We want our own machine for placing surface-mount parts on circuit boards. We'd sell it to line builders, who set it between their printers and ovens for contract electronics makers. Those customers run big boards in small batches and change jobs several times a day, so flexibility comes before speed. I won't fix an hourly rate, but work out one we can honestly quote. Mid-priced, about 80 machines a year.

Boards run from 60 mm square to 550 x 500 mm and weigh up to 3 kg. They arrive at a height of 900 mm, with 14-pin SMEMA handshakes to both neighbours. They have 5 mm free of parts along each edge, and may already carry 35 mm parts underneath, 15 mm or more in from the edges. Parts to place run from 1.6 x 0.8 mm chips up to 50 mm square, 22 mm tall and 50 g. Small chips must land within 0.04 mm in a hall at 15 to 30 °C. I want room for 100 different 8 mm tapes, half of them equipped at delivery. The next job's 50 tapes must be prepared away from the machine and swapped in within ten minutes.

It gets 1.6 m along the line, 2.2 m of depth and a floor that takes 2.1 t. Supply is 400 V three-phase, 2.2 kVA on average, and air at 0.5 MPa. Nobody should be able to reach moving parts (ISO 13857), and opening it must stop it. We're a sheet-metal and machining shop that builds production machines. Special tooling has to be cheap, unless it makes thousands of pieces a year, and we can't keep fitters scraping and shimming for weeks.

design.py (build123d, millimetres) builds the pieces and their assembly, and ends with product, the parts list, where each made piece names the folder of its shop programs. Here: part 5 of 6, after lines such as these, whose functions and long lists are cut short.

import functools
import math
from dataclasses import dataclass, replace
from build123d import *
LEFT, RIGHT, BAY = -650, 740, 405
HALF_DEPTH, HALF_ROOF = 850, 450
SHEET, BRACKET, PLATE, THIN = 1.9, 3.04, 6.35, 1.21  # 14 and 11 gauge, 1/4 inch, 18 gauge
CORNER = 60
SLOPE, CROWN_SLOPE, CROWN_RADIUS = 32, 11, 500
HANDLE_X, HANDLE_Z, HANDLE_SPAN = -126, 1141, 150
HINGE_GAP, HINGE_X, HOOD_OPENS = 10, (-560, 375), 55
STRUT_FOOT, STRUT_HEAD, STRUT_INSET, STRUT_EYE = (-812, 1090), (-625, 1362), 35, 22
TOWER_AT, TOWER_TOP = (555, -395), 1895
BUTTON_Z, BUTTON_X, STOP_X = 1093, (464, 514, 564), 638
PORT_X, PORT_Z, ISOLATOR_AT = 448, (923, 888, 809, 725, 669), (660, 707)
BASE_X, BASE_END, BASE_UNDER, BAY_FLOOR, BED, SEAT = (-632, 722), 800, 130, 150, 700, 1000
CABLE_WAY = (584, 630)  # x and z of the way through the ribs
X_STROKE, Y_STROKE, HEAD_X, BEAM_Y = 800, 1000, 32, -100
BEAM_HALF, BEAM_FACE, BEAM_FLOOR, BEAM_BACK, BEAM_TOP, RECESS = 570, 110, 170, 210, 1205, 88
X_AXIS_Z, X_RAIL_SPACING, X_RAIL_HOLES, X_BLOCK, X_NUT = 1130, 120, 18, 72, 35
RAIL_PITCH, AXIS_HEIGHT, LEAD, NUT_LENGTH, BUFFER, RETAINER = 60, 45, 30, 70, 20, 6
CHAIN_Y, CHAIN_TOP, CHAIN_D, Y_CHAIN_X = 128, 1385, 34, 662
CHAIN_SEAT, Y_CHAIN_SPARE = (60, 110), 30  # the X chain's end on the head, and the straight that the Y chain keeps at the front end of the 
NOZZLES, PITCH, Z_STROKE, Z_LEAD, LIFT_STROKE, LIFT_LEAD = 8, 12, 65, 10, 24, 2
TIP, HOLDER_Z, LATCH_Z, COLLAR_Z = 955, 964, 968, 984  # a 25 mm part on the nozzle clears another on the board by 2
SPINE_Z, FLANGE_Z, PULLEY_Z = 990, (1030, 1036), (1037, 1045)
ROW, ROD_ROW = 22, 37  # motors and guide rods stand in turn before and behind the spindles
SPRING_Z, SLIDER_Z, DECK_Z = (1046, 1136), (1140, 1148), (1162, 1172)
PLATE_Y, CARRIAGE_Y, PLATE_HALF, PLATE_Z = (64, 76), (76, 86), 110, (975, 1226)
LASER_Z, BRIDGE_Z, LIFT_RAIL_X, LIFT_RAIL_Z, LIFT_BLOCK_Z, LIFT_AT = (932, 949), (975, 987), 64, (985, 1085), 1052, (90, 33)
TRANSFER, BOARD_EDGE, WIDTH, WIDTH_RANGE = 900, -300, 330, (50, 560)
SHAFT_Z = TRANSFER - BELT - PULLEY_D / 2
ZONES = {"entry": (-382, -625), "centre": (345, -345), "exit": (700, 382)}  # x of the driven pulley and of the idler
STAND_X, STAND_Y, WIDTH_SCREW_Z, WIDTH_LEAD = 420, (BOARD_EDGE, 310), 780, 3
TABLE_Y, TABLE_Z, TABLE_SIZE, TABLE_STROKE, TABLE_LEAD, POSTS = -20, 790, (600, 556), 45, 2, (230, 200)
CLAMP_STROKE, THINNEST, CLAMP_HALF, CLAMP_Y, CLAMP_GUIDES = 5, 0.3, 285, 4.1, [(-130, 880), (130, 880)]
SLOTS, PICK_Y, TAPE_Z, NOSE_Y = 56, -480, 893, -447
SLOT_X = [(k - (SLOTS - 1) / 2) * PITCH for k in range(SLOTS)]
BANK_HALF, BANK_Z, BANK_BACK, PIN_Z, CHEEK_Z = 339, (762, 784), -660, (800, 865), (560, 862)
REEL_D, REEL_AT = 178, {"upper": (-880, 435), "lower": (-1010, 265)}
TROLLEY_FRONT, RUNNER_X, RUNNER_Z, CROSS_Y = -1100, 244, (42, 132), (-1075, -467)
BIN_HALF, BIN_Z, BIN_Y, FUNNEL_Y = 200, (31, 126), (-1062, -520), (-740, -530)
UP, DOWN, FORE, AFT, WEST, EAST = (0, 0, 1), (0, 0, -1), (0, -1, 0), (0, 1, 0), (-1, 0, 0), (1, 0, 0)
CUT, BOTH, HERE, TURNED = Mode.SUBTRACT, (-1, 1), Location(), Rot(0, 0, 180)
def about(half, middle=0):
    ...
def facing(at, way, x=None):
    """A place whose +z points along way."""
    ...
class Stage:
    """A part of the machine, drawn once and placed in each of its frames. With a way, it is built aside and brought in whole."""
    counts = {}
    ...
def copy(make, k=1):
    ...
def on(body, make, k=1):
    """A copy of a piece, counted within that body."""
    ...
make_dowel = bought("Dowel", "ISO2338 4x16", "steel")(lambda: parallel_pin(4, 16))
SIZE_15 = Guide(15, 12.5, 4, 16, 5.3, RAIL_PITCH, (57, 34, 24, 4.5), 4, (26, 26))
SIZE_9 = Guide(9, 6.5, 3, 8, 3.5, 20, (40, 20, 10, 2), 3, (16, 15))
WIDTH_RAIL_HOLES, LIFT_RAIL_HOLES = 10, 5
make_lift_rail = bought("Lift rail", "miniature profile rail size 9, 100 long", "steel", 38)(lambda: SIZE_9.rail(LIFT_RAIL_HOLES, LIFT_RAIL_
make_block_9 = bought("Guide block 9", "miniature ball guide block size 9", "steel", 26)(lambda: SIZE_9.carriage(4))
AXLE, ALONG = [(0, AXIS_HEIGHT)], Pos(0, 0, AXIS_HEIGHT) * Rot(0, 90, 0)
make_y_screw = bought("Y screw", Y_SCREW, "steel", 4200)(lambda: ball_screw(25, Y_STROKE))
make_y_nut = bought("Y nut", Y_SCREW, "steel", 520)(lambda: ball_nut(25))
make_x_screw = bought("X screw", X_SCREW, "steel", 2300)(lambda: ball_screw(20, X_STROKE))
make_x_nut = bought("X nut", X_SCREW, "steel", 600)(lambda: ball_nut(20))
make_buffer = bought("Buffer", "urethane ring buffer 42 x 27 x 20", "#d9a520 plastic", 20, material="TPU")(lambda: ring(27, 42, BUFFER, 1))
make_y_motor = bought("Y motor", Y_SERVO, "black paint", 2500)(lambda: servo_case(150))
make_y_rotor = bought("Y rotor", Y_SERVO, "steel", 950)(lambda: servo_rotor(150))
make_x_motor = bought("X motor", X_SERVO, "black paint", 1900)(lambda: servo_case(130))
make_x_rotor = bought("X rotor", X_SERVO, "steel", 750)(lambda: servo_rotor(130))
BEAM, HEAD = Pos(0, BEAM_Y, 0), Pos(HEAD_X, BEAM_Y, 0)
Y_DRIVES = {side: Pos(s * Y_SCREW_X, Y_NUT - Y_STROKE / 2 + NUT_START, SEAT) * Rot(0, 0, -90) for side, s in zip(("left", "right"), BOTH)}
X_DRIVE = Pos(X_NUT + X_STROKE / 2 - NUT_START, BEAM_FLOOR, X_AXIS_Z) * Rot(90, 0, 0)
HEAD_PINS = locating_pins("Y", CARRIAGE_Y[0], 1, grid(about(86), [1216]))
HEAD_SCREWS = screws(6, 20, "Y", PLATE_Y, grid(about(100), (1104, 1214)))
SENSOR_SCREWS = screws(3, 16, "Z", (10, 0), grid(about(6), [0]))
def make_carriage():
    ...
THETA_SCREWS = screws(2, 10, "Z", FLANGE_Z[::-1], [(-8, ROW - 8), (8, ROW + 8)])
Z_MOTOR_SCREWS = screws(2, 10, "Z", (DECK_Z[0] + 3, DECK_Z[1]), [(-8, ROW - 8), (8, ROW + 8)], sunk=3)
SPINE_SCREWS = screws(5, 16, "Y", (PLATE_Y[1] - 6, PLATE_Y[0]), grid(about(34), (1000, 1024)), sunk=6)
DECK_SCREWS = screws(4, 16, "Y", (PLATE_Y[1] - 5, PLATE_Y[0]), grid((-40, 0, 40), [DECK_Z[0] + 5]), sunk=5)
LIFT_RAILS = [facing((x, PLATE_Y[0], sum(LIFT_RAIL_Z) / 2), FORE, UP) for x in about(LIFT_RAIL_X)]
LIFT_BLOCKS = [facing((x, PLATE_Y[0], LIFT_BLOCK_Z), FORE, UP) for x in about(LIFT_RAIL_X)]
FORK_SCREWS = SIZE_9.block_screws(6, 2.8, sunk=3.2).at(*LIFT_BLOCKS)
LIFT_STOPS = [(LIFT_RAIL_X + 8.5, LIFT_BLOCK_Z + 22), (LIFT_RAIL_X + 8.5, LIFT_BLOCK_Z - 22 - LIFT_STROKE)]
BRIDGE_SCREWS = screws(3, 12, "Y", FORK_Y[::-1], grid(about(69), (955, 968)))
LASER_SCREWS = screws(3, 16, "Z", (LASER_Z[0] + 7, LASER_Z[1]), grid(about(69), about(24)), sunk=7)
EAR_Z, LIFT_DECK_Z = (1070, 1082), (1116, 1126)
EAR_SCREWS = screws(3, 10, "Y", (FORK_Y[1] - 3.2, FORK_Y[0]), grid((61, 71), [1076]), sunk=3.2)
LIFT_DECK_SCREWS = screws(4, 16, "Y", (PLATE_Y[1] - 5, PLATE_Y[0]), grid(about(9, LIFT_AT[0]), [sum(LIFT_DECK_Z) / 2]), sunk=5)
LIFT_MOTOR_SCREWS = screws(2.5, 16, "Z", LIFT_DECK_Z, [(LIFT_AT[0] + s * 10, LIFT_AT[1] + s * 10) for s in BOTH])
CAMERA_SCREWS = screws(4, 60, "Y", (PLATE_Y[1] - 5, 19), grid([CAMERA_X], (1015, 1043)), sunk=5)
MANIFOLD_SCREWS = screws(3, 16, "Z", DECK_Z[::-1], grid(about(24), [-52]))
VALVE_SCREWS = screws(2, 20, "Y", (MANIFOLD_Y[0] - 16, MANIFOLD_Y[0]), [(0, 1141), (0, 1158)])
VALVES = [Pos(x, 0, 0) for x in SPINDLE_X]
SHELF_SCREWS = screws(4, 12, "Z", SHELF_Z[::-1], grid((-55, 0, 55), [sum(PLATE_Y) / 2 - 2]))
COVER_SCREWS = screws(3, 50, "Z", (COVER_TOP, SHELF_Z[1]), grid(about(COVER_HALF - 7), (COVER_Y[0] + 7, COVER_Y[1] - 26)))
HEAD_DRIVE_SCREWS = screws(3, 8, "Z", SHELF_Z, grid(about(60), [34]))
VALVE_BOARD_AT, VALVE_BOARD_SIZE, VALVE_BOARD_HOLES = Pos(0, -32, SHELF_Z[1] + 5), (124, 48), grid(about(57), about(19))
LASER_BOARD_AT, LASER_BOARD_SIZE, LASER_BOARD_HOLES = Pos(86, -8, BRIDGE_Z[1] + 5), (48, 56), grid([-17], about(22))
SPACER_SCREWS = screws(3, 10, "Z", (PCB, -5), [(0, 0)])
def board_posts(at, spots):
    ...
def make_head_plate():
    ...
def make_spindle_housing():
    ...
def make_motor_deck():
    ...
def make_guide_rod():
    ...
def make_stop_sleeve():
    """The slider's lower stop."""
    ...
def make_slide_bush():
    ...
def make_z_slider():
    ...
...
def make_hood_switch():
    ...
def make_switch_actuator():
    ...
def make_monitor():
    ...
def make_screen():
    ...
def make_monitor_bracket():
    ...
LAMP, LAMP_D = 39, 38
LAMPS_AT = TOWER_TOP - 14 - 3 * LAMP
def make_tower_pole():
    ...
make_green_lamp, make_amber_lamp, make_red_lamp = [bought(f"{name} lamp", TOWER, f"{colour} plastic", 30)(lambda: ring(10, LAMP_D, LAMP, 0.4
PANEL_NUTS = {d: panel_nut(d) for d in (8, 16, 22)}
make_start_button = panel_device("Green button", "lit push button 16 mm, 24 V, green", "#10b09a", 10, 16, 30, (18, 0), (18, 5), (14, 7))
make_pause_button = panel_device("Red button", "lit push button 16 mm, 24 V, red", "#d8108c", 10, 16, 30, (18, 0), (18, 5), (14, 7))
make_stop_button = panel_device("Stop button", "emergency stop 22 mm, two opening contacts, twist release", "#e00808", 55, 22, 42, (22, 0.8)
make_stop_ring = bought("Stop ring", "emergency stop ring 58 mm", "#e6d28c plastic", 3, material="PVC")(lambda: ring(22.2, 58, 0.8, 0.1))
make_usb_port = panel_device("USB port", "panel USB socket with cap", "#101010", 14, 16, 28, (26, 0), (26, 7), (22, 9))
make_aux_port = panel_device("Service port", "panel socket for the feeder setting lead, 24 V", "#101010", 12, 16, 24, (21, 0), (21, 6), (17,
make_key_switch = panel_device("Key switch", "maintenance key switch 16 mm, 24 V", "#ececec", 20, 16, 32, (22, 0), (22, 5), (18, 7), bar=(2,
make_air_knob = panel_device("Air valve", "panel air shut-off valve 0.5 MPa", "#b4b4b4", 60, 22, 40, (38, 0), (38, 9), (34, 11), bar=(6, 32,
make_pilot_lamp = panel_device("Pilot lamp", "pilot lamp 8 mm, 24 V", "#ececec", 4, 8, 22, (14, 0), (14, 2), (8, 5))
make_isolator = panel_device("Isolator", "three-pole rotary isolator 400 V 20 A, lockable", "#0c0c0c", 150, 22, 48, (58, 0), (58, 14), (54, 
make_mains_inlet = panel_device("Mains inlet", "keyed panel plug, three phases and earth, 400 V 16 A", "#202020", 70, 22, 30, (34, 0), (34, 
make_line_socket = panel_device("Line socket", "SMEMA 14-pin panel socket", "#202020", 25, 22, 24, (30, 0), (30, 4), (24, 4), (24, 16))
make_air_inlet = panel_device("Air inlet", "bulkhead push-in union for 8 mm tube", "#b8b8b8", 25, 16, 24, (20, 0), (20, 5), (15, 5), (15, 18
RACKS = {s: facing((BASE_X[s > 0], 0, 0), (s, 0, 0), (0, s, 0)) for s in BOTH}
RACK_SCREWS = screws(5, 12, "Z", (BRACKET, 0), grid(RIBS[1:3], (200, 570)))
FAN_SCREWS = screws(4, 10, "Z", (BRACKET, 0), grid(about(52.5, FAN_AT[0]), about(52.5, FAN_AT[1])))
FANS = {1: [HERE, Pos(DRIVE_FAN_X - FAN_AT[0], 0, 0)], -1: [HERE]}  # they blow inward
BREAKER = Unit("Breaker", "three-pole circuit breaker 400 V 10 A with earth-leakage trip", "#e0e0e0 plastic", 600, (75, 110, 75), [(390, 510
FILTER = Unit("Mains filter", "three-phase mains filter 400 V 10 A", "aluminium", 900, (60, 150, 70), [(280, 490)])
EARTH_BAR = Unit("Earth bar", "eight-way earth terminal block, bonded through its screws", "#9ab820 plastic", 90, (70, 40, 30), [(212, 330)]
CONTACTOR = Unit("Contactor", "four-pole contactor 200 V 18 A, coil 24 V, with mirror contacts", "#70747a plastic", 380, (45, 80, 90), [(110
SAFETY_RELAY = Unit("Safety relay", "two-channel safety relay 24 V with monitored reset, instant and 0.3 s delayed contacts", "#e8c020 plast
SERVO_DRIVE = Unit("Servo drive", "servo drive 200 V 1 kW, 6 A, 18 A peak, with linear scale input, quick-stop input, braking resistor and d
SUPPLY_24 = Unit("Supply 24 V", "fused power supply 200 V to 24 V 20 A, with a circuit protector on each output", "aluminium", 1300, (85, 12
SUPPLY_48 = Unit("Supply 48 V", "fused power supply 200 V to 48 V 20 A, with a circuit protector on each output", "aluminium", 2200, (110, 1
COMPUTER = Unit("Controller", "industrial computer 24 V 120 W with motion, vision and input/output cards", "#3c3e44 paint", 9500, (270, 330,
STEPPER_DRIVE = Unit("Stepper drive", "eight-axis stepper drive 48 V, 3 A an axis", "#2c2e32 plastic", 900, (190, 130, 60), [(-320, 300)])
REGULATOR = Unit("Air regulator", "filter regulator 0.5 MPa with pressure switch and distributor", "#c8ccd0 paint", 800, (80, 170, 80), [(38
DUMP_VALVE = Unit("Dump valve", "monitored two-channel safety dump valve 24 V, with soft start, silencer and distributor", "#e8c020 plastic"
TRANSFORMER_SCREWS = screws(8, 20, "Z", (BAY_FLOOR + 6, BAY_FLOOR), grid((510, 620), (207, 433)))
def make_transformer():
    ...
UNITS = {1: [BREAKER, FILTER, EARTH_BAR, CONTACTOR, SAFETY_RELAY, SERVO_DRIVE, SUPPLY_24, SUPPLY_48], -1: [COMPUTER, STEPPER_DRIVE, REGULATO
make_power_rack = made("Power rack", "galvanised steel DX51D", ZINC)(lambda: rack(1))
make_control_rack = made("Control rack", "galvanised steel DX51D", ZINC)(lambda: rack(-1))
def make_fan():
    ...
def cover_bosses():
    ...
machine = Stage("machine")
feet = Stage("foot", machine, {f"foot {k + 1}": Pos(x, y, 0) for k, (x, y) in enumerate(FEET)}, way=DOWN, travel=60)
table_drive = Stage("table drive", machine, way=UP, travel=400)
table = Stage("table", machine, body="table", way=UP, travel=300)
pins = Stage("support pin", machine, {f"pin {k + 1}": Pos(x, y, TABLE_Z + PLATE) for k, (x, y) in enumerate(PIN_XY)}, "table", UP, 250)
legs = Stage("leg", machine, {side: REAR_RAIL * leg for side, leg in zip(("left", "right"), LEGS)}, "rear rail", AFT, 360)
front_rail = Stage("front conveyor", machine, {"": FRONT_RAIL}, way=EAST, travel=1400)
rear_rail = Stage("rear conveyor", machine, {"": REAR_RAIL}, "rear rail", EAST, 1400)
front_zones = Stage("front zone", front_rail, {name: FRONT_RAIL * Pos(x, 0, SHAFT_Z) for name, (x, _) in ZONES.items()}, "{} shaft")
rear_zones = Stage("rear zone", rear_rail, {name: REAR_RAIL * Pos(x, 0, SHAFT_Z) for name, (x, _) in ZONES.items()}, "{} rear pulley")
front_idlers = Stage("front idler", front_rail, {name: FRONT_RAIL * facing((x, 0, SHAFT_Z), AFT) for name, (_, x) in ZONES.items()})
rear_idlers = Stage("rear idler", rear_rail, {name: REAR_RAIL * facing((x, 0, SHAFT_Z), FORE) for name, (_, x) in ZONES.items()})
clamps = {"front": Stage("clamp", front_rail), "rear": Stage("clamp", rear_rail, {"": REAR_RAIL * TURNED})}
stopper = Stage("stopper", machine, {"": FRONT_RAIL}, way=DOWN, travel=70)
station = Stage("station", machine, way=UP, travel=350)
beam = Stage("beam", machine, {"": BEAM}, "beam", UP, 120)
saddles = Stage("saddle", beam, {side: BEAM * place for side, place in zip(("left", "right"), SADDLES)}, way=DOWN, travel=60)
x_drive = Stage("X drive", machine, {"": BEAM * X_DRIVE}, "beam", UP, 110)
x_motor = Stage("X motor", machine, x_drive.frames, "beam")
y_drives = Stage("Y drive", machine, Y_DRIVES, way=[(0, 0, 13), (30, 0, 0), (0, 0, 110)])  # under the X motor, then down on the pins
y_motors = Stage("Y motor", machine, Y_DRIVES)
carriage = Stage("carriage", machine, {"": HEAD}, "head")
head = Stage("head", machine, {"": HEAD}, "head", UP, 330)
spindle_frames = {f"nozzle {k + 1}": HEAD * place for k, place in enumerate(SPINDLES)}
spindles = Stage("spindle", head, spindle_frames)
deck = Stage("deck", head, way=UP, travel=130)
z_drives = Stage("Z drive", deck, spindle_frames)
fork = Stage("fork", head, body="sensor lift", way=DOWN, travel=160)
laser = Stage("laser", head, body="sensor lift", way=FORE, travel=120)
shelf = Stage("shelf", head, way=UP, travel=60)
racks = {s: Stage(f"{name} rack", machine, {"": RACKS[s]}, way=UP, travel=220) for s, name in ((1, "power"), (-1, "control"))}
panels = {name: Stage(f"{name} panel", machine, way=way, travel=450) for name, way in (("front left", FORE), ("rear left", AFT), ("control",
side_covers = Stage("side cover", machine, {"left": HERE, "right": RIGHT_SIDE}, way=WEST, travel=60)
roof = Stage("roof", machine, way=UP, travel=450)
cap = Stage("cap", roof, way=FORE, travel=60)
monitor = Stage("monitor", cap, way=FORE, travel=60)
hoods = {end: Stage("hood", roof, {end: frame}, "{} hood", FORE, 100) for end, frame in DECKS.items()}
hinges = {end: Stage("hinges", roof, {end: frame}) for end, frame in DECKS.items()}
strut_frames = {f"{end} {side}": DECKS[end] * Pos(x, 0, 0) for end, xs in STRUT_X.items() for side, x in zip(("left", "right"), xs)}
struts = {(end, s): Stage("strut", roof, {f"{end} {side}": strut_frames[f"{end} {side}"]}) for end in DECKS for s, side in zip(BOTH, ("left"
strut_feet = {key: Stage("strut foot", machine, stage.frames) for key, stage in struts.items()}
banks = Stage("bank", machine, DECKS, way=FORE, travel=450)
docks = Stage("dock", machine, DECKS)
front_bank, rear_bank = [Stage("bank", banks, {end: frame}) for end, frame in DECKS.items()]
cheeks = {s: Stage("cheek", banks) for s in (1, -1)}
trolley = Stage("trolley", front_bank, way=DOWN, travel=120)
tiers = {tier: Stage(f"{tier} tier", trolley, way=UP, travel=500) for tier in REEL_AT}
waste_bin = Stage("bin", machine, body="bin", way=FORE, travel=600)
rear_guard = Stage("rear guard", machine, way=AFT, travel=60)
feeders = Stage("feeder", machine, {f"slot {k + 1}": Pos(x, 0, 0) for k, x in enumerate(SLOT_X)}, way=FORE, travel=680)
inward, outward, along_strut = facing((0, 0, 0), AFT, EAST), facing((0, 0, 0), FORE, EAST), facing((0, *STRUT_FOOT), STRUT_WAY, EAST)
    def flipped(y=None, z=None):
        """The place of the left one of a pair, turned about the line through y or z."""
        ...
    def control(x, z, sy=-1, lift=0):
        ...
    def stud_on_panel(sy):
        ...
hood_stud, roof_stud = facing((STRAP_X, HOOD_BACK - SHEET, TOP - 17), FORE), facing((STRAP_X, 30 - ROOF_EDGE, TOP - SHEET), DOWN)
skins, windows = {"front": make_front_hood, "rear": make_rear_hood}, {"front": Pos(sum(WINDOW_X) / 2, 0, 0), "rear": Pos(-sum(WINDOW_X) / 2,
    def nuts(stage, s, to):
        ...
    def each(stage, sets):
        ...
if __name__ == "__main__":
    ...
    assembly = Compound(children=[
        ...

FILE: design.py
        *spindles.put(make_spline_outer, Pos(0, 0, SPINE_Z), way=DOWN, press=make_spindle_housing),  # Spline bearing outer ring
        *spindles.put(make_spline_inner, Pos(0, 0, SPINE_Z), body="{} spline", unit=True),  # Spline bearing inner ring
        *spindles.put(make_spline_nut, way=DOWN, travel=170, body="{} spline", press=make_spline_inner),  # Spline nut
        *spindles.put(make_spline_shaft, body="{} spindle", unit=True),  # Spline shaft
        *spindles.put(make_spline_outer, Pos(0, 0, FLANGE_Z[1] - 3), travel=120, press=make_spindle_housing),  # Spline bearing outer ring
        *spindles.put(make_spline_inner, Pos(0, 0, FLANGE_Z[1] - 3), body="{} spline", unit=True, press=make_spline_nut),  # Spline bearing inner ring
        *spindles.put(make_spline_pulley, Pos(0, 0, PULLEY_Z[0]), travel=120, body="{} spline", press=make_spline_nut),  # Spline pulley
        *spindles.put(make_theta_motor, Pos(0, ROW, FLANGE_Z[0]) * Rot(180, 0, 0), way=DOWN),  # Theta motor
        *spindles.put(make_theta_rotor, Pos(0, ROW, FLANGE_Z[0]) * Rot(180, 0, 0), body="{} theta rotor", unit=True),  # Theta rotor
        *spindles.fix(THETA_SCREWS),  # Screw M2x10
        *spindles.put(make_theta_pulley, Pos(0, ROW, PULLEY_Z[0]), body="{} theta rotor", press=make_theta_rotor),  # Theta pulley
        *spindles.put(make_theta_belt, way=None),  # Theta belt
        *spindles.put(make_guide_rod, Pos(0, ROD_ROW, 0), press=make_spindle_housing),  # Guide rod
        *spindles.put(make_stop_sleeve, Pos(0, ROD_ROW, 0), travel=140, glue=make_guide_rod),  # Stop sleeve
        *spindles.put(make_return_spring, Pos(0, 0, SPRING_Z[0]), travel=110, body="{} spindle"),  # Return spring
        *spindles.put(make_holder_collar, Pos(0, 0, COLLAR_Z), way=DOWN, body="{} spindle"),  # Holder collar
        *spindles.put(make_latch_spring, Pos(0, 0, SLEEVE_Z[1]), way=DOWN, body="{} spindle"),  # Latch spring
        *(holders := Stage("holder", head, spindle_frames, "{} spindle", DOWN, 40)).put(make_nozzle_holder),  # Nozzle holder
        *holders.put(make_cushion_spring, Pos(0, 0, NOZZLE_TOP), way=DOWN),  # Cushion spring
        *holders.put(make_nozzle, way=DOWN, body="{} tip"),  # Nozzle
        *holders.put(make_latch_ball, Pos(BALL_AT, 0, LATCH_Z), way=EAST, travel=6),  # Latch ball
        *holders.put(make_latch_ball, Pos(-BALL_AT, 0, LATCH_Z), way=WEST, travel=6),  # Latch ball
        *holders.put(make_latch_sleeve),  # Latch sleeve
        *deck.put(make_motor_deck),  # Motor deck
        *z_drives.put(make_z_motor, Pos(0, ROW, DECK_Z[1]), travel=110),  # Z motor
        *z_drives.put(make_z_screw, Pos(0, ROW, DECK_Z[1]), body="{} z screw", unit=True),  # Z screw
        *z_drives.put(make_z_nut, Pos(0, ROW, SLIDER_Z[1]), body="{} slider", unit=True),  # Z nut
        *z_drives.fix(Z_MOTOR_SCREWS),  # Screw M2x10
        *(sliders := Stage("slider", deck, spindle_frames, "{} slider", DOWN, 100)).put(make_z_slider),  # Z slider
        *sliders.put(make_slide_bush, Pos(0, ROD_ROW, SLIDER_Z[0]), way=DOWN, travel=10, press=make_z_slider),  # Slide bush
        *sliders.put(make_swivel_body, press=make_z_slider),  # Swivel body
        *sliders.put(make_swivel_stem, body="{} spindle", unit=True),  # Swivel stem
        *deck.put(make_manifold, way=DOWN),  # Manifold
        *deck.fix(MANIFOLD_SCREWS),  # Screw M3x16
        *deck.put(make_air_fitting, MANIFOLD_PORTS[1], way=EAST),  # Air fitting
        *deck.put(make_air_plug, MANIFOLD_PORTS[0], way=WEST),  # Air plug
        *deck.put(make_vacuum_valve, *VALVES, way=FORE),  # Vacuum valve
        *deck.fix(VALVE_SCREWS.at(*VALVES)),  # Screw M2x20
        *head.put(make_lift_rail, *LIFT_RAILS, way=AFT),  # Lift rail
        *head.put(make_head_plate, way=AFT),  # Head plate
        *head.fix(SPINE_SCREWS),  # Screw M5x16
        *head.fix(DECK_SCREWS),  # Screw M4x16
        *head.fix(SIZE_9.screws(LIFT_RAIL_HOLES).at(*LIFT_RAILS)),  # Screw M3x8
        *head.put(make_block_9, *LIFT_BLOCKS, way=DOWN, travel=110, body="sensor lift"),  # Guide block 9
        *head.put(make_dowel, *[facing((x, PLATE_Y[1], z), FORE) for x, z in LIFT_STOPS], way=AFT, press=make_head_plate),  # Dowel
        *fork.put(make_lift_fork),  # Lift fork
        *fork.put(make_lift_ear, way=FORE),  # Lift ear
        *fork.fix(EAR_SCREWS),  # Screw M3x10
        *head.fix(FORK_SCREWS, "sensor lift"),  # Screw M3x6
        *laser.put(make_sensor_bridge),  # Sensor bridge
        *laser.put(make_laser_sensor, way=DOWN),  # Laser sensor
        *laser.fix(LASER_SCREWS),  # Screw M3x16
        *laser.put(make_board_spacer, *board_posts(LASER_BOARD_AT * Pos(0, 0, -5), LASER_BOARD_HOLES)),  # Board spacer
        *laser.put(make_laser_board, LASER_BOARD_AT),  # Laser board
        *laser.fix(SPACER_SCREWS.at(*board_posts(LASER_BOARD_AT, LASER_BOARD_HOLES))),  # Screw M3x10
        *head.fix(BRIDGE_SCREWS, "sensor lift"),  # Screw M3x12
        *head.put(make_lift_deck),  # Lift deck
        *head.fix(LIFT_DECK_SCREWS),  # Screw M4x16
        *head.put(make_lift_motor, Pos(*LIFT_AT, LIFT_DECK_Z[1]), travel=100),  # Lift motor
        *head.put(make_lift_screw, Pos(*LIFT_AT, LIFT_DECK_Z[1]), body="lift screw", unit=True),  # Lift screw
        *head.put(make_lift_nut, Pos(*LIFT_AT, EAR_Z[1]), body="sensor lift", unit=True),  # Lift nut
        *head.fix(LIFT_MOTOR_SCREWS),  # Screw M2.5x16
        *head.put(make_camera_block, way=WEST),  # Camera block
        *head.put(make_fiducial_camera, way=WEST),  # Fiducial camera
        *head.fix(CAMERA_SCREWS),  # Screw M4x60
        *shelf.put(make_head_shelf),  # Head shelf
        *shelf.put(make_head_drive),  # Head drive
        *shelf.fix(HEAD_DRIVE_SCREWS),  # Screw M3x8
        *shelf.put(make_board_spacer, *board_posts(VALVE_BOARD_AT * Pos(0, 0, -5), VALVE_BOARD_HOLES)),  # Board spacer
        *shelf.put(make_valve_board, VALVE_BOARD_AT),  # Valve board
        *shelf.fix(SPACER_SCREWS.at(*board_posts(VALVE_BOARD_AT, VALVE_BOARD_HOLES))),  # Screw M3x10
        *head.fix(SHELF_SCREWS),  # Screw M4x12
        *head.put(make_head_cover),  # Head cover
        *head.fix(COVER_SCREWS),  # Screw M3x50
        *carriage.pin(HEAD_PINS, make_carriage),  # Locating pin
        *carriage.fix(HEAD_SCREWS),  # Screw M6x20
        # Electrics
        *machine.put(make_transformer, way=EAST, travel=260),  # Transformer
        *machine.fix(TRANSFORMER_SCREWS),  # Screw M8x20
        *racks[1].put(make_power_rack),  # Power rack
        *racks[-1].put(make_control_rack),  # Control rack
        *racks[1].put(BREAKER.make, *BREAKER.places(), way=DOWN),  # Breaker
        *racks[1].put(FILTER.make, *FILTER.places(), way=DOWN),  # Mains filter
        *racks[1].put(EARTH_BAR.make, *EARTH_BAR.places(), way=DOWN),  # Earth bar
        *racks[1].put(CONTACTOR.make, *CONTACTOR.places(), way=DOWN),  # Contactor
        *racks[1].put(SAFETY_RELAY.make, *SAFETY_RELAY.places(), way=DOWN),  # Safety relay
        *racks[1].put(SERVO_DRIVE.make, *SERVO_DRIVE.places(), way=DOWN),  # Servo drive
        *racks[1].put(SUPPLY_24.make, *SUPPLY_24.places(), way=DOWN),  # Supply 24 V
        *racks[1].put(SUPPLY_48.make, *SUPPLY_48.places(), way=DOWN),  # Supply 48 V
        *racks[-1].put(COMPUTER.make, *COMPUTER.places(), way=DOWN),  # Controller
        *racks[-1].put(STEPPER_DRIVE.make, *STEPPER_DRIVE.places(), way=DOWN),  # Stepper drive
        *racks[-1].put(REGULATOR.make, *REGULATOR.places(), way=DOWN),  # Air regulator
        *racks[-1].put(DUMP_VALVE.make, *DUMP_VALVE.places(), way=DOWN),  # Dump valve
        *[fan for s in BOTH for fan in racks[s].put(make_fan, *FANS[s], way=DOWN)],  # Fan
        *[part for s in BOTH for part in each(racks[s], [FAN_SCREWS.at(*FANS[s]), *[unit.screws().at(*unit.places()) for unit in UNITS[s]]])],  # Screw M4x10
        *each(machine, [RACK_SCREWS.at(place) for place in RACKS.values()]),  # Screw M5x12
        # Covers
        *machine.put(make_lower_side_cover, way=WEST),  # Lower side cover
        *machine.put(make_lower_side_cover, RIGHT_SIDE, way=EAST),  # Lower side cover
        *side_covers.put(make_upper_side_cover),  # Upper side cover
        *nuts(side_covers, ROOF_SCREWS[0], make_upper_side_cover),  # Clinch nut
        *machine.put(make_lower_left_panel, way=FORE, travel=420),  # Lower left panel
        *machine.put(make_lower_left_panel, Pos(0, 0, sum(LOWER_Z)) * Rot(180, 0, 0), way=AFT, travel=420),  # Lower left panel
        *machine.put(make_lower_right_panel, way=FORE, travel=420),  # Lower right panel
        *machine.put(make_lower_right_panel, Pos(0, 0, sum(LOWER_Z)) * Rot(180, 0, 0), way=AFT, travel=420),  # Lower right panel
        *panels["front left"].put(make_front_left_panel),  # Front left panel
        *panels["rear left"].put(make_rear_left_panel),  # Rear left panel
        *panels["control"].put(make_control_panel),  # Control panel
        *panels["inlet"].put(make_inlet_panel),  # Inlet panel
        *nuts(panels["front left"], STRUT_FOOT_SCREWS.at(strut_bracket_at(-1, 1)), make_front_left_panel),  # Clinch nut
        *nuts(panels["front left"], hood_switch_screws(1), make_front_left_panel),  # Clinch nut

        *nuts(panels["rear left"], STRUT_FOOT_SCREWS.at(strut_bracket_at(-1, -1)), make_rear_left_panel),  # Clinch nut
        *nuts(panels["rear left"], hood_switch_screws(-1), make_rear_left_panel),  # Clinch nut
        *nuts(panels["inlet"], STRUT_FOOT_SCREWS.at(strut_bracket_at(1, -1)), make_inlet_panel),  # Clinch nut
        *nuts(panels["rear left"], REAR_GUARD_SCREWS[0], make_rear_left_panel),  # Clinch nut
        *nuts(panels["inlet"], REAR_GUARD_SCREWS[1], make_inlet_panel),  # Clinch nut
        *panels["control"].put(make_earth_stud, stud_on_panel(-1), way=AFT, travel=14, weld=make_control_panel),  # Earth stud
        *panels["inlet"].put(make_earth_stud, stud_on_panel(1), way=FORE, travel=14, weld=make_inlet_panel),  # Earth stud
        *panels["front left"].put(make_hood_bumper, Pos(BUMPER_X, 14 - HALF_DEPTH, HOOD_SILL), glue=make_front_left_panel),  # Hood bumper
        *panels["rear left"].put(make_hood_bumper, Pos(BUMPER_X, HALF_DEPTH - 14, HOOD_SILL), glue=make_rear_left_panel),  # Hood bumper
        *panels["inlet"].put(make_hood_bumper, Pos(-BUMPER_X, HALF_DEPTH - 14, HOOD_SILL), glue=make_inlet_panel),  # Hood bumper
        *panels["control"].put(make_backing_plate, way=AFT),  # Backing plate
        *panels["control"].fix(BLANK_SCREWS),  # Button screw M4x6
        *panels["control"].put(make_usb_port, control(PORT_X, PORT_Z[0]), way=FORE),  # USB port
        *panels["control"].put(make_aux_port, control(PORT_X, PORT_Z[1]), way=FORE),  # Service port
        *panels["control"].put(make_key_switch, control(PORT_X, PORT_Z[2]), way=FORE),  # Key switch
        *panels["control"].put(make_air_knob, control(PORT_X, PORT_Z[3]) * Rot(0, 0, 45), way=FORE),  # Air valve
        *panels["control"].put(make_pilot_lamp, control(PORT_X, PORT_Z[4]), way=FORE),  # Pilot lamp
        *panels["control"].put(make_isolator, control(*ISOLATOR_AT), way=FORE),  # Isolator
        *panels["control"].put(PANEL_NUTS[16], *[control(PORT_X, z, lift=-SHEET - 4) for z in PORT_Z[:3]], way=AFT),  # Panel nut M16
        *panels["control"].put(PANEL_NUTS[22], *[control(*at, lift=-SHEET - 4) for at in ((PORT_X, PORT_Z[3]), ISOLATOR_AT)], way=AFT),  # Panel nut M22
        *panels["control"].put(PANEL_NUTS[8], control(PORT_X, PORT_Z[4], lift=-SHEET - 4), way=AFT, travel=22),  # Panel nut M8
        *panels["inlet"].put(make_mains_inlet, control(*INLETS["mains"], 1), way=AFT),  # Mains inlet
        *panels["inlet"].put(make_line_socket, *[control(*INLETS[k], 1) for k in LINE], way=AFT),  # Line socket
        *panels["inlet"].put(make_air_inlet, control(*INLETS["air"], 1), way=AFT),  # Air inlet
        *panels["inlet"].put(make_stop_ring, control(*INLETS["stop"], 1), way=AFT),  # Stop ring
        *panels["inlet"].put(make_stop_button, control(*INLETS["stop"], 1), way=AFT),  # Stop button
        *panels["inlet"].put(PANEL_NUTS[22], *[control(*INLETS[k], 1, -SHEET - 4) for k in ("mains", *LINE, "stop")], way=FORE),  # Panel nut M22
        *panels["inlet"].put(PANEL_NUTS[16], control(*INLETS["air"], 1, -SHEET - 4), way=FORE),  # Panel nut M16
        *each(machine, cover_bosses().values()),  # Button screw M5x12
        *machine.put(make_strut_bracket, *[strut_bracket_at(*corner) for corner in ((-1, 1), (-1, -1), (1, -1))]),  # Strut bracket
        *machine.fix(STRUT_FOOT_SCREWS.at(*[strut_bracket_at(*corner) for corner in ((-1, 1), (-1, -1), (1, -1))])),  # Screw M4x12
        *machine.put(make_hood_switch, *[hood_switch_at(sy) for sy in (1, -1)]),  # Hood switch
        *each(machine, [hood_switch_screws(sy) for sy in (1, -1)]),  # Screw M4x25
        # Banks and trolley
        *docks.put(make_dock_plate, flipped(z=(BED + DOCK_TOP) / 2), HERE),  # Dock plate
        *docks.pin(DOCK_PINS, make_dock_plate),  # Locating pin
        *each(docks, DOCK_SCREWS),  # Screw M8x25
        *machine.put(make_trolley_switch),  # Trolley switch
        *machine.fix(TROLLEY_SWITCH_SCREWS),  # Screw M4x25
        *banks.put(make_bank_plate),  # Bank plate
        *banks.put(make_stop_plate, way=AFT),  # Stop plate
        *banks.fix(STOP_PLATE_SCREWS),  # Screw M6x25
        *cheeks[1].put(make_bank_cheek, way=EAST),  # Bank cheek
        *cheeks[1].put(make_cheek_bush, facing((CHEEK_X[1], *CUTTER_LEAD), EAST), way=EAST, travel=10, press=make_bank_cheek),  # Cable bush 14
        *cheeks[-1].put(make_bank_cheek, LEFT_CHEEK, way=WEST),  # Bank cheek
        *cheeks[-1].put(make_cheek_bush, facing((-CHEEK_X[1], *CUTTER_LEAD), WEST), way=WEST, travel=10, press=make_bank_cheek),  # Cable bush 14
        *each(banks, BANK_SCREWS),  # Screw M6x20
        *banks.put(make_connector_strip, way=FORE, travel=140),  # Connector strip
        *each(banks, STRIP_SCREWS),  # Screw M4x12
        *banks.put(make_tape_chute, CHUTE, way=DOWN, travel=220),  # Tape chute
        *each(banks, CHUTE_SCREWS),  # Screw M3x10
        *banks.put(make_tape_deflector, way=AFT),  # Tape deflector
        *banks.fix(DEFLECTOR_SCREWS.at(HERE, LEFT_CHEEK)),  # Screw M3x8
        *banks.put(make_cutter_anvil, way=DOWN, travel=70),  # Cutter anvil
        *[pin for stage, s in zip(cheeks.values(), ANVIL_DOWELS) for pin in stage.pin(s, make_bank_cheek)],  # Dowel
        *each(banks, ANVIL_SCREWS),  # Screw M5x16
        *(cutters := Stage("cutter", banks, way=DOWN, travel=70)).put(make_cutter_bed),  # Cutter bed
        *cutters.put(make_cutter_cylinder, CUTTER),  # Cutter cylinder
        *cutters.put(make_cutter_table, CUTTER, body="{} cutter", unit=True),  # Cutter slide
        *cutters.fix(CUTTER_MOUNT),  # Screw M5x20
        *cutters.put(make_cutter_blade, body="{} cutter"),  # Cutter blade
        *cutters.fix(BLADE_SCREWS, "{} cutter"),  # Screw M5x20
        *each(banks, CUTTER_BED_SCREWS),  # Screw M5x16
        *banks.put(make_blade_guide, HERE, flipped(y=GUIDE_Y), way=FORE, travel=140),  # Blade guide
        *[pin for stage, s in zip(cheeks.values(), GUIDE_DOWELS) for pin in stage.pin(s, make_bank_cheek)],  # Dowel
        *each(banks, GUIDE_SCREWS),  # Screw M5x16
        *banks.put(make_cutter_shroud, way=FORE, travel=140),  # Cutter shroud
        *banks.put(make_duct_wall, *DUCT_WALLS, way=DOWN, travel=170),  # Duct wall
        *each(banks, SHROUD_SCREWS + sum(DUCT_SCREWS, [])),  # Screw M3x10
        *[eye for s, place in zip(BOTH, FLOAT_SENSORS) for eye in banks.put(make_float_sensor, place, way=(s, 0, 0), travel=20)],  # Float sensor
        *each(banks, [SENSOR_SCREWS.at(place) for place in FLOAT_SENSORS]),  # Screw M3x16
        *banks.put(make_bank_ear, way=EAST),  # Bank ear
        *banks.put(make_bank_ear, flipped(y=sum(EAR_Y) / 2), way=WEST),  # Bank ear
        *each(banks, BANK_EAR_SCREWS),  # Screw M6x12
        *front_bank.put(make_trolley_magnet),  # Trolley magnet
        *front_bank.fix(TROLLEY_MAGNET_SCREWS),  # Screw M4x16
        *rear_bank.put(make_guard_bar, travel=120),  # Guard bar
        *each(rear_bank, GUARD_BAR_SCREWS),  # Screw M4x16
        *front_bank.put(make_side_guard, way=EAST),  # Side guard
        *front_bank.put(make_side_guard, flipped(z=763), way=WEST),  # Side guard
        *each(front_bank, GUARD_SCREWS),  # Button screw M4x8
        *[grip for s in BOTH for grip in front_bank.put(make_trolley_grip, facing((s * CHEEK_X[1], *GRIP_AT), (s, 0, 0)), way=(s, 0, 0))],  # Trolley grip
        *trolley.put(make_cross_tube, *[Pos(0, y, 0) for y in CROSS_Y]),  # Cross tube
        *trolley.put(make_bin_runner, *[Pos(0, sum(CROSS_Y) / 2, 0) * turn for turn in (HERE, TURNED)], way=DOWN, weld=make_cross_tube),  # Bin runner
        *trolley.put(make_trolley_runner, *[Pos(x, 0, 0) for x in about(RUNNER_X)], way=DOWN, weld=make_cross_tube),  # Trolley runner
        *trolley.put(make_trolley_side, travel=40, weld=make_cross_tube),  # Trolley side
        *trolley.put(make_funnel_sheet, travel=400, weld=make_trolley_side),  # Funnel sheet
        *trolley.put(make_trolley_side, LEFT_CHEEK, travel=40, weld=make_cross_tube),  # Trolley side
        *trolley.put(make_funnel_sheet, flipped(y=sum(FUNNEL_Y) / 2), travel=400, weld=make_trolley_side),  # Funnel sheet
        *trolley.put(make_runner_plug, *[Pos(x, 0, 0) for x in about(RUNNER_X)], way=FORE, press=make_trolley_runner),  # Runner plug
        *trolley.put(make_castor_fork, *CASTORS, way=DOWN),  # Castor fork
        *trolley.put(make_castor_wheel, *[place * Pos(0, 0, 16) for place in CASTORS], unit=True),  # Castor wheel
        *trolley.fix(CASTOR_SCREWS.at(*CASTORS)),  # Screw M4x8
        *tiers["lower"].put(make_reel_tray, TRAYS[1] * TURNED),  # Reel tray
        *tiers["upper"].put(make_reel_tray, TRAYS[0]),  # Reel tray
        *[part for tier, xs in DIVIDER_X.items() for part in tiers[tier].put(make_divider, *[Pos(x, *REEL_AT[tier]) for x in xs], travel=10)],  # Divider
        *[rod for tier, (y, z) in REEL_AT.items() for rod in tiers[tier].put(make_reel_rod, *[Pos(0, y + u, z + v) for u, v in CRADLE], way=EAST, travel=700)],  # Reel rod
        *each(trolley, TRAY_SIDE_SCREWS),  # Screw M3x10
        *trolley.put(make_apron, APRON, way=FORE, travel=120),  # Apron
        *trolley.put(make_reel_rod, Pos(0, *TAPE_ROD), way=FORE),  # Reel rod
        *each(trolley, ROD_SCREWS),  # Screw M5x16
        *each(trolley, APRON_SCREWS),  # Screw M3x10
        *trolley.put(make_top_bar),  # Top bar
        *each(trolley, TOP_BAR_SCREWS),  # Screw M6x20
        *front_bank.put(make_splice_block, way=EAST),  # Splice block
        *front_bank.put(make_splice_block, flipped(y=sum(SPLICE_Y) / 2), way=WEST),  # Splice block
        *each(front_bank, sum(SPLICE_SCREWS, [])),  # Screw M6x12
        *each(docks, EAR_CLAMP_SCREWS),  # Screw M8x16
        *waste_bin.put(make_waste_bin),  # Waste bin
        *waste_bin.put(make_bin_grip, way=FORE, glue=make_waste_bin),  # Bin grip
        *feeders.put(make_feeder_frame),  # Feeder frame
        *feeders.put(make_dowel, *[facing((0, NOSE_Y - 8, z), AFT) for z in PIN_Z], way=AFT, travel=20, press=make_feeder_frame),  # Dowel
        *feeders.put(make_feeder_motor, FEEDER_MOTOR_AT, way=EAST, travel=12, glue=make_feeder_frame),  # Feeder motor
        *feeders.put(make_feeder_shaft, FEEDER_MOTOR_AT, body="{} sprocket", unit=True),  # Feeder shaft
        *feeders.put(make_sprocket, facing((SPROCKET_X[0], *SPROCKET_AT), EAST), way=WEST, travel=12, body="{} sprocket", press=make_feeder_shaft),  # Sprocket
        *feeders.put(make_feeder_board, FEEDER_BOARD_AT, way=EAST, travel=12),  # Feeder board
        *feeders.put(make_feeder_cover, way=EAST, travel=12, snap=(front_bank, make_bank_plate)),  # Feeder cover
        *feeders.fix(LID_SCREWS),  # Screw M2.5x8
        *feeders.put(make_film_puller, way=EAST, travel=12),  # Film puller
        *feeders.put(make_film_box, way=EAST, travel=14, stake=make_feeder_frame),  # Film box
        *feeders.put(make_feeder_grip, way=EAST, travel=14, stake=make_feeder_frame),  # Feeder grip
        *machine.put(make_upper_reel, *[Pos(x, *REEL_AT["upper"]) for x in REEL_X["upper"]], way=None, rests=(tiers["upper"], make_reel_rod)),  # Upper reel
        *machine.put(make_lower_reel, *[Pos(x, *REEL_AT["lower"]) for k, x in enumerate(REEL_X["lower"]) if k != 1], way=None, rests=(tiers["lower"], make_reel_rod)),  # Lower reel
        *machine.put(make_loose_reel, Pos(REEL_X["lower"][1], *REEL_AT["lower"]), way=None, rests=(tiers["lower"], make_reel_rod)),  # Lower reel with a loose end
        # Roof
        *roof.put(make_roof),  # Roof
        *roof.put(make_earth_stud, *[frame * roof_stud for frame in DECKS.values()], way=DOWN, travel=14, weld=make_roof),  # Earth stud
        *roof.put(make_tower_pole, Pos(*TOWER_AT, 0)),  # Tower pole
        *roof.put(make_green_lamp, Pos(*TOWER_AT, LAMPS_AT), unit=True),  # Green lamp
        *roof.put(make_amber_lamp, Pos(*TOWER_AT, LAMPS_AT + LAMP), unit=True),  # Amber lamp
        *roof.put(make_red_lamp, Pos(*TOWER_AT, LAMPS_AT + 2 * LAMP), unit=True),  # Red lamp
        *roof.fix(TOWER_SCREWS),  # Screw M4x10
        *cap.put(make_cap),  # Cap
        *cap.put(make_right_wall, Pos(CAP_X[1], 0, 0), way=EAST, weld=make_cap),  # Right corner wall
        *cap.put(make_cap_cheek, way=WEST, weld=make_cap),  # Cap cheek
        *cap.put(make_strut_boss, facing((CAP_X[0] - STRUT_BOSS, *STRUT_FOOT), EAST), way=WEST, weld=make_cap_cheek),  # Strut boss
        *nuts(cap, CAP_SCREWS, make_cap),  # Clinch nut
        *nuts(cap, CAP_TOP_SCREWS, make_cap),  # Clinch nut
        *cap.put(make_start_button, *[control(x, BUTTON_Z) for x in BUTTON_X[::2]], way=FORE),  # Green button
        *cap.put(make_pause_button, control(BUTTON_X[1], BUTTON_Z), way=FORE),  # Red button
        *cap.put(make_stop_ring, control(STOP_X, BUTTON_Z), way=FORE),  # Stop ring
        *cap.put(make_stop_button, control(STOP_X, BUTTON_Z), way=FORE),  # Stop button
        *cap.put(PANEL_NUTS[16], *[control(x, BUTTON_Z, lift=-SHEET - 4) for x in BUTTON_X], way=AFT),  # Panel nut M16
        *cap.put(PANEL_NUTS[22], control(STOP_X, BUTTON_Z, lift=-SHEET - 4), way=AFT),  # Panel nut M22
        *monitor.put(make_monitor_bracket),  # Monitor bracket
        *nuts(monitor, MONITOR_SCREWS, make_monitor_bracket),  # Clinch nut
        *monitor.put(make_monitor, way=FORE),  # Monitor
        *monitor.put(make_screen, unit=True),  # Screen
        *monitor.fix(VESA_SCREWS),  # Button screw M4x10
        *cap.fix(MONITOR_SCREWS),  # Button screw M4x8
        *cap.put(make_monitor_bush, facing((MONITOR_LEAD[0], SHEET - HALF_DEPTH, MONITOR_LEAD[1]), AFT), way=AFT, travel=24, press=make_cap),  # Cable bush 24
        *roof.fix(CAP_TOP_SCREWS),  # Button screw M4x8
        # Hoods
        *hoods["front"].put(make_front_hood),  # Front hood
        *hoods["rear"].put(make_rear_hood),  # Rear hood
        *hoods["front"].put(make_left_wall, Pos(LEFT + CORNER, 0, 0), way=WEST, weld=make_front_hood),  # Left corner wall
        *hoods["rear"].put(make_left_wall, Pos(CORNER - RIGHT, 0, 0), way=WEST, weld=make_rear_hood),  # Left corner wall
        *hoods["rear"].put(make_right_wall, Pos(-LEFT - CORNER, 0, 0), way=EAST, weld=make_rear_hood),  # Right corner wall
        *hoods["front"].put(make_hood_rim, way=EAST, weld=make_front_hood),  # Hood rim
        *[lug for end, skin in skins.items()
          for lug in hoods[end].put(make_strut_lug, Pos(STRUT_X[end][0] - STRUT_EYE / 2 - PLATE, 0, 0), Pos(STRUT_X[end][1] + STRUT_EYE / 2, 0, 0), way=DOWN, weld=skin)],  # Strut lug
        *[stud for end, skin in skins.items() for stud in hoods[end].put(make_earth_stud, hood_stud, way=FORE, travel=14, weld=skin)],  # Earth stud
        *[part for end, x in (("front", SWITCH_X), ("rear", -SWITCH_X)) for part in hoods[end].put(make_switch_actuator, Pos(x, 0, 0), travel=20)],  # Switch actuator
        *[part for end in DECKS for part in hoods[end].fix(actuator_screws(end))],  # Button screw M4x8
        *[nut for end, skin in skins.items() for nut in nuts(hoods[end], FEEDER_GUARD_SCREWS, skin)],  # Clinch nut
        *[strap for end, skin in skins.items() for strap in hoods[end].put(make_seam_strap, Pos(0, *crown(STRAP_Y)) * Rot(CROWN_SLOPE, 0, 0), way=DOWN, weld=skin)],  # Seam strap
        *[stud for end, skin in skins.items() for stud in hoods[end].put(make_window_stud, *WINDOW_STUDS.at(windows[end]).places(-SHEET, 1), way=-Vector(WINDOW_STUDS.way), travel=17, press=skin)],  # Window stud
        *[tape for end, skin in skins.items() for tape in hoods[end].put(make_window_tape, windows[end], way=WINDOW_STUDS.way, glue=skin)],  # Window tape
        *[pane for end in DECKS for pane in hoods[end].put(make_window, windows[end], way=WINDOW_STUDS.way, glue=make_window_tape)],  # Window
        *[nut for end in DECKS for nut in hoods[end].put(make_window_nut, *WINDOW_STUDS.at(windows[end]).places(WINDOW_STUDS.grip, 1), way=WINDOW_STUDS.way, travel=10)],  # Window nut
        *[part for end, x in (("front", HANDLE_X), ("rear", -HANDLE_X)) for part in hoods[end].put(make_hood_handle, Pos(x, 0, 0), way=FORE)],  # Hood handle
        *[part for end in DECKS for part in hoods[end].fix(handle_screws(end))],  # Button screw M5x10
        *[part for end in DECKS for part in hoods[end].put(make_moving_leaf, *HINGE_PLACES[end], way=AFT)],  # Moving leaf
        *[part for end in DECKS for part in hoods[end].put(make_fixed_leaf, *HINGE_PLACES[end], body="frame", unit=True)],  # Fixed leaf
        *[part for end in DECKS for part in hoods[end].fix(MOVING_LEAF_SCREWS.at(*HINGE_PLACES[end]))],  # Button screw M4x6
        *[part for end in DECKS for part in hinges[end].fix(FIXED_LEAF_SCREWS.at(*HINGE_PLACES[end]))],  # Button screw M4x6
        *[part for s in BOTH for part in struts["front", s].put(STRUT_RODS["front"], along_strut, way=(-s, 0, 0), travel=24, body="{} strut rod")],  # Front strut rod
        *[part for s in BOTH for part in struts["front", s].put(STRUT_TUBES["front"], along_strut, body="{} strut tube", unit=True)],  # Front strut tube
        *[part for s in BOTH for part in struts["rear", s].put(STRUT_RODS["rear"], along_strut, way=(-s, 0, 0), travel=24, body="{} strut rod")],  # Rear strut rod
        *[part for s in BOTH for part in struts["rear", s].put(STRUT_TUBES["rear"], along_strut, body="{} strut tube", unit=True)],  # Rear strut tube
        *[part for (end, s), stage in struts.items() for part in stage.put(make_shoulder_screw, facing((s * STRUT_EYE / 2, *STRUT_HEAD), (-s, 0, 0)), way=(-s, 0, 0), travel=34, body=f"{end} hood")],  # Shoulder screw
        *each(machine, [*ROOF_SCREWS, CAP_SCREWS]),  # Button screw M4x8
        *[part for (_, s), stage in strut_feet.items() for part in stage.put(make_shoulder_screw, facing((s * STRUT_EYE / 2, *STRUT_FOOT), (-s, 0, 0)), way=[(-s * 420, 0, 0), (0, 0, -85), (0, -80, 0)])],  # Shoulder screw
        *rear_guard.put(make_rear_guard),  # Rear guard
        *rear_guard.put(make_guard_rail, *GUARD_RAILS, way=FORE),  # Guard rail
        *rear_guard.fix(GUARD_RAIL_SCREWS.at(*GUARD_RAILS)),  # Button screw M4x10
        *each(machine, REAR_GUARD_SCREWS),  # Button screw M4x12
        *machine.put(make_feeder_guard, way=FORE, body="front hood"),  # Feeder guard
        *machine.fix(FEEDER_GUARD_SCREWS, "front hood"),  # Button screw M4x12
        *machine.put(make_work_board, way=WEST, travel=1000, body="board"),  # Circuit board
    ])

    # ======== Axes, drives and couplings
    joints, stops, couples, loops, drives, springs, followers = [], [], [], [], [], [], []

    def joint(name, kind, parent, at, axis, span=None, moves=None, **words):
        joints.append({"name": name, "type": kind, "on": parent, "moves": moves or name, "at": list(Vector(at)), "axis": list(Vector(axis)), **({"range": list(span)} if span else {}), **words})

    def slide(name, parent, at, axis, span, low, high, moves=None, **words):
        """A slide, with the pairs of copies that meet at its two ends."""
        joint(name, "slide", parent, at, axis, span, moves, **words)
        stops.extend({"joint": name, "at": end, "between": list(pair)} for end, pair in zip(span, (low, high)))

    def screw(name, parent, at, axis, axis_name, lead, shaft, nut):
        """A right-handed screw that turns in place and moves its nut along axis."""
        joint(name, "hinge", parent, at, axis)
        couples.append({"follows": name, "drive": axis_name, "ratio": -360 / lead, "between": [shaft, nut], "unit": True})

    def drive(name, case, output, rated, peak, speed, **words):
        drives.append({"joint": name, "by": [case, output], "rated": rated, "peak": peak, "speed": speed, **words})

    def thrust(torque, lead, efficiency=0.9):
        return round(2000 * math.pi * torque / lead * efficiency)

    # Gantry
    slide("y", "frame", (0, BEAM_Y, SEAT), AFT, about(Y_STROKE / 2, -BEAM_Y), (copy(make_y_nut), copy(make_buffer, 3)), (copy(make_y_nut), copy(make_buffer, 5)), "beam")
    for k, (side, frame) in enumerate(Y_DRIVES.items(), 1):
        screw(f"{side} y screw", "frame", (frame * ALONG).position, AFT, "y", LEAD, copy(make_y_screw, k), copy(make_y_nut, k))
        drive("y", copy(make_y_motor, k), copy(make_y_rotor, k), thrust(3.2, LEAD), thrust(9.5, LEAD), 1500)
    slide("x", "beam", (HEAD_X, BEAM_Y + BEAM_FACE, X_AXIS_Z), EAST, about(X_STROKE / 2, -HEAD_X), (copy(make_x_nut), copy(make_buffer, 2)), (copy(make_x_nut), copy(make_buffer)), "head")

    screw("x screw", "beam", (BEAM * X_DRIVE * ALONG).position, EAST, "x", LEAD, copy(make_x_screw), copy(make_x_nut))
    drive("x", copy(make_x_motor), copy(make_x_rotor), thrust(2.4, LEAD), thrust(7.1, LEAD), 1500)

    # Sensor lift and nozzles
    lift_at = (HEAD * Pos(*LIFT_AT, EAR_Z[1])).position
    slide("sensor lift", "head", lift_at, UP, (-LIFT_STROKE, 0), (copy(make_block_9, 2), on("head", make_dowel, 2)), (copy(make_block_9, 2), on("head", make_dowel)))
    screw("lift screw", "head", lift_at, UP, "sensor lift", LIFT_LEAD, copy(make_lift_screw), copy(make_lift_nut))
    drive("sensor lift", copy(make_lift_motor), copy(make_lift_screw), thrust(0.095, LIFT_LEAD), thrust(0.28, LIFT_LEAD), 100, brake=True)
    for k, (nozzle, frame) in enumerate(spindle_frames.items(), 1):
        spot = lambda y, z: list((frame * Pos(0, y, z)).position)
        slide(f"z {k}", "head", spot(ROD_ROW, SLIDER_Z[0]), UP, (-Z_STROKE, 0), (copy(make_slide_bush, k), copy(make_stop_sleeve, k)), (copy(make_z_nut, k), copy(make_z_motor, k)), f"{nozzle} slider")
        screw(f"{nozzle} z screw", "head", spot(ROW, DECK_Z[1]), UP, f"z {k}", Z_LEAD, copy(make_z_screw, k), copy(make_z_nut, k))
        drive(f"z {k}", copy(make_z_motor, k), copy(make_z_screw, k), thrust(0.064, Z_LEAD), thrust(0.19, Z_LEAD), 1000)
        joint(f"theta {k}", "hinge", "head", spot(0, FLANGE_Z[0]), UP, moves=f"{nozzle} spline")
        joint(f"{nozzle} theta rotor", "hinge", "head", spot(ROW, FLANGE_Z[0]), UP)
        couples.append({"follows": f"{nozzle} theta rotor", "drive": f"theta {k}", "between": [copy(make_theta_pulley, k), copy(make_spline_pulley, k)], "belt": copy(make_theta_belt, k)})
        drive(f"theta {k}", copy(make_theta_motor, k), copy(make_theta_rotor, k), 0.032, 0.095, 18000)
        joint(f"{nozzle} spindle", "slide", f"{nozzle} spline", spot(0, SPINE_Z), UP, (-Z_STROKE, 0))
        loops.append({"between": [f"{nozzle} slider", f"{nozzle} spindle"], "at": spot(0, SLIDER_Z[0] + 2), "axis": UP})
        springs.append({"copy": copy(make_return_spring, k), "from": [f"{nozzle} spline", spot(0, SPRING_Z[0])], "to": [f"{nozzle} spindle", spot(0, SPRING_Z[1])]})
        tip = on(f"{nozzle} tip", make_nozzle)
        slide(f"{nozzle} tip", f"{nozzle} spindle", spot(0, HOLDER_Z), UP, (0, CUSHION), (tip, on(f"{nozzle} spindle", make_latch_ball)), (tip, copy(make_nozzle_holder, k)), holds_by="load")
        springs.append({"copy": copy(make_cushion_spring, k), "from": [f"{nozzle} tip", spot(0, NOZZLE_TOP)], "to": [f"{nozzle} spindle", spot(0, SHAFT_ENDS[0])]})

    # Conveyor, support table, stopper, changer, cutters and feeders
    slide("table", "frame", (0, TABLE_Y, TABLE_Z), UP, (0, TABLE_STROKE), (copy(make_ball_bushing), copy(make_table_post)), (copy(make_support_table), copy(make_stop_washer)))
    screw("table screw", "frame", (0, TABLE_Y, BED), UP, "table", TABLE_LEAD, copy(make_table_screw), copy(make_table_nut))
    drive("table", copy(make_table_motor), copy(make_table_screw), thrust(0.5, TABLE_LEAD, 0.28), thrust(1, TABLE_LEAD, 0.28), 40)
    for k, (end, rail, parent) in enumerate((("front", FRONT_RAIL, "frame"), ("rear", REAR_RAIL * TURNED, "rear rail")), 1):
        slot_ends = (copy(make_clamp_bar, k), copy(make_clamp_screw, 2 * k))
        slide(f"{end} clamp", parent, (rail * Pos(0, CLAMP_Y, CLAMP_GUIDES[0][1])).position, UP, (0, CLAMP_STROKE), slot_ends, slot_ends)
        followers.append({"joint": f"{end} clamp", "between": [copy(make_clamp_pad, 2 * k), copy(make_support_table)], "toward": -1})
    collar = (copy(make_width_nut), copy(make_width_screw))
    slide("width", "frame", (0, BOARD_EDGE + WIDTH, BED + SIZE_15.height), AFT, [w - WIDTH for w in WIDTH_RANGE], collar, collar, "rear rail")
    screw("width screw", "frame", (STAND_X, STAND_Y[0], WIDTH_SCREW_Z), AFT, "width", WIDTH_LEAD, *collar[::-1])
    joint("second screw", "hinge", "frame", (-STAND_X, STAND_Y[0], WIDTH_SCREW_Z), AFT)
    couples.append({"follows": "second screw", "drive": "width screw", "between": [copy(make_width_pulley), copy(make_width_pulley, 2)], "belt": copy(make_width_belt)})
    joint("tension roller", "hinge", "frame", (TENSIONER * Pos(ECCENTRIC, 0, 10)).position, AFT)
    couples.append({"follows": "tension roller", "drive": "width screw", "between": [copy(make_tension_roller), copy(make_width_pulley, 2)], "belt": copy(make_width_belt)})
    drive("width", copy(make_width_motor), copy(make_width_screw), thrust(0.5, WIDTH_LEAD, 0.35), thrust(1, WIDTH_LEAD, 0.35), 30)
    for k, (zone, (driven, idler)) in enumerate(ZONES.items(), 1):
        joint(f"{zone} belt", "hinge", "frame", (driven, BOARD_EDGE, SHAFT_Z), AFT, moves=f"{zone} shaft")
        joint(f"{zone} front idler", "hinge", "frame", (idler, BOARD_EDGE, SHAFT_Z), AFT)
        joint(f"{zone} rear pulley", "hinge", "rear rail", (driven, BOARD_EDGE + WIDTH, SHAFT_Z), AFT)
        joint(f"{zone} rear idler", "hinge", "rear rail", (idler, BOARD_EDGE + WIDTH, SHAFT_Z), AFT)
        couples.append({"follows": f"{zone} front idler", "drive": f"{zone} belt", "between": [copy(make_idler_wheel, k), copy(make_drive_pulley, k)], "belt": copy(EDGE_BELTS[zone])})
        couples.append({"follows": f"{zone} rear idler", "drive": f"{zone} rear pulley", "between": [copy(make_idler_wheel, k + len(ZONES)), copy(make_drive_pulley, k + len(ZONES))], "belt": copy(EDGE_BELTS[zone], 2)})
        for name, n in ((f"{zone} belt", k), (f"{zone} rear pulley", k + len(ZONES))):
            drive(name, copy(make_belt_motor, n), copy(make_belt_rotor, n), 0.35, 0.5, 1400)
    for k, (name, frame, way) in enumerate((("stopper", FRONT_RAIL * STOPPER, UP), ("shutter", SHUTTER, WEST)), 1):
        pair = (copy(make_small_cylinder, k), copy(make_small_table, k))
        slide(name, "frame", (frame * Pos(SMALL_SLIDE.length / 2, 0, SMALL_SLIDE.height)).position, way, (0, SLIDE_STROKE), pair, pair)
        drive(name, *pair, 20, 25, 200)
    for k, (end, frame) in enumerate(DECKS.items(), 1):
        pair = (copy(make_cutter_cylinder, k), copy(make_cutter_table, k))
        slide(f"{end} cutter", "frame", (frame * CUTTER * Pos(CUTTER_SLIDE.length / 2, 0, CUTTER_SLIDE.height)).position, (frame * Pos(AFT)).position, (0, CUTTER_SLIDE.stroke), pair, pair)
        drive(f"{end} cutter", *pair, 400, 490, 200)
    for k, x in enumerate(SLOT_X, 1):
        joint(f"feed {k}", "hinge", "frame", (x, *SPROCKET_AT), WEST, moves=f"slot {k} sprocket")
        drive(f"feed {k}", copy(make_feeder_motor, k), copy(make_feeder_shaft, k), 0.1, 0.2, 360)
    joint("board", "slide", "frame", (0, BOARD_EDGE, TRANSFER), EAST, (0, 900), loose=True)
    joint("bin", "slide", "frame", (0, sum(BIN_Y) / 2, BIN_Z[0]), FORE, (0, 620), loose=True)

    for k, (end, frame) in enumerate(DECKS.items(), 1):
        hood_skin, across = on(f"{end} hood", skins[end]), (frame * Pos(WEST)).position
        for side in ("left", "right"):
            name, at = f"{end} {side} strut", strut_frames[f"{end} {side}"]
            rod_and_tube = [on(f"{name} rod", STRUT_RODS[end]), on(f"{name} tube", STRUT_TUBES[end])]
            joint(f"{name} rod", "hinge", "frame", (at * Pos(0, *STRUT_FOOT)).position, across)
            joint(f"{name} tube", "slide", f"{name} rod", (at * Pos(0, *STRUT_FOOT)).position, (frame * Pos(STRUT_WAY)).position, (0, STRUT_STROKE))
            loops.append({"between": [f"{name} tube", f"{end} hood"], "at": list((at * Pos(0, *STRUT_HEAD)).position), "axis": list(across)})
        joint(f"{end} hood", "hinge", "frame", (frame * Pos(0, *HINGE_AXIS)).position, across, (0, HOOD_OPENS), holds_by=rod_and_tube)
        stops.append({"joint": f"{end} hood", "at": 0, "between": [hood_skin, copy(make_hood_bumper, k)]})
        stops.append({"joint": f"{end} hood", "at": HOOD_OPENS, "between": rod_and_tube})

    # ======== Electrics
    #   400 V three-phase, 4 A: inlet, isolator, breaker, filter, transformer. The motors run in short bursts: the gantry draws 1.0 kW on average,
    #     head and steppers 0.35 and the 24 V rail 0.4, which is the machine's 2.2 kVA.
    #   Earth: from the inlet to the earth bar, which its screws bond to the rack and the base; from there a lead each to the transformer and to the
    #     studs of the control panel, the inlet panel and the roof, and a strap from the roof to each hood. The other covers are screwed to the base on bare spots.
    #   200 V three-phase, 7 A, from the transformer's fuses: the 24 V supply; and through two contactors in series the 48 V supply and three
    #     servo drives (6 A, 18 A peak) for the two Y motors and the X motor, each with its encoder and read head in the same cable.
    #   48 V, 20 A: the head drive (eight Z, eight theta, lift motor and its brake; 4 A peak an axis) by the two chains, and the stepper drive
    #     (six belts, width, table; 3 A an axis).
    #   24 V, 20 A: controller, monitor, tower, fans, limit, home, float and board sensors, cameras, the valves of stopper and shutter, and by the
    #     chains the valve board (eight ejectors, blow-off valves and vacuum sensors) and the laser board.
    #   Switched 24 V, 10 A, through the fourth poles of both contactors: both connector strips (each feeder's board has a fuse, and runs its motor
    #     and film puller) and the cutters' valves.
    #   A cable carries all the cores of its run; the fieldbus from the controller goes with the supply cables
    #   Stop circuit, 24 V: both stop buttons, both hood switches and the trolley switch in series on each channel of the safety relay. Its instant contacts
    #     drop the dump valve, tell the controller and give the servo drives a quick stop (0.05 s from 1.5 m/s); the delayed ones then drop the contactors, and the
    #     dynamic brakes short the motors, as they do when the mains fail. The left green button resets it, through the contactors' mirror contacts.
    #   Air, 0.5 MPa, 200 L/min, in 8 x 6 tube: inlet, shut-off valve, regulator; from there by the chains to the head's manifold, which keeps its parts
    #     through a stop, and through the dump valve to the cylinders of both cutters, the stopper and the shutter.
    def cable(d, *route, finish="black rubber"):
        """A route of points; a body's name stands before those that it carries. A point may be (place, direction)."""
        body, points = "frame", []
        for item in route:
            if isinstance(item, str):
                body = item
            else:
                points.append((body, *(item if not isinstance(item, Vector) and len(item) == 2 else (item, None))))
        spots = [Vector(p[1]) for p in points]
        legs = [(b - a).normalized() for a, b in zip(spots, spots[1:])]
        ways = [Vector(p[2]) if p[2] else (legs[max(k - 1, 0)] + legs[min(k, len(legs) - 1)]).normalized() for k, p in enumerate(points)]
        return {"d": d, "finish": finish, "through": [[p[0], [round(v, 1) for v in s], [round(v, 3) for v in w]] for p, s, w in zip(points, spots, ways)]}

    def on_head(x, y, z):
        return (HEAD * Pos(x, y, z)).position

    chain_y, low_run, high_run = BEAM_Y + CHAIN_Y, BEAM_TOP + SHEET + CHAIN_D / 2 + 1, CHAIN_TOP - CHAIN_D / 2
    bend, loop_x, y_run, arch = (high_run - low_run) / 2, -138, SEAT + CHAIN_D / 2 + 2, CHAIN_TOP - 5
    loop_y = chain_y - Y_CHAIN_SPARE - (BEAM_Y + Y_STROKE / 2) / 2  # a chain's bend travels half as far as its moving end
    chain_end = ((CHAIN_SEAT[1], CHAIN_Y - CHAIN_D / 2, high_run), AFT)

    def under_deck(a, b):
        """From one terminal to another in the same bay, by the way through the ribs."""
        s, x = math.copysign(1, b.Y - a.Y), math.copysign(CABLE_WAY[0], a.X)
        run = [((x, a.Y + s * 45, CABLE_WAY[1]), (0, s, 0)), ((x, b.Y - s * 45, CABLE_WAY[1]), (0, s, 0))] if abs(b.Y - a.Y) > 100 else [(((a.X + b.X) / 2, (a.Y + b.Y) / 2, CABLE_WAY[1]), (0, s, 0))]
        return [(a, UP), *run, (b, DOWN)]

    def to_deck(a, y):
        """From a terminal up through the deck's hole at y."""
        hole = Vector(math.copysign(CABLE_WAY[0], a.X), y, BED)
        return [*(under_deck(a, hole)[:-1] if abs(y - a.Y) > 100 else [(a, UP)]), (hole, UP)]

    def over_bed(s):
        """From the middle hole on that side, behind the conveyor, to the other side's."""
        low = BED + 16
        return [((s * CABLE_WAY[0], 50, low + 20), AFT), ((s * CABLE_WAY[0], 320, low), AFT), ((s * 500, 390, low), (-s, 0, 0)), ((-s * 500, 390, low), (-s, 0, 0)),
                ((-s * CABLE_WAY[0], 320, low), FORE), ((-s * CABLE_WAY[0], 50, low + 20), FORE), ((-s * CABLE_WAY[0], 0, BED), DOWN)]

    def backward(route):
        return [(place, -Vector(way)) for place, way in route[::-1]]
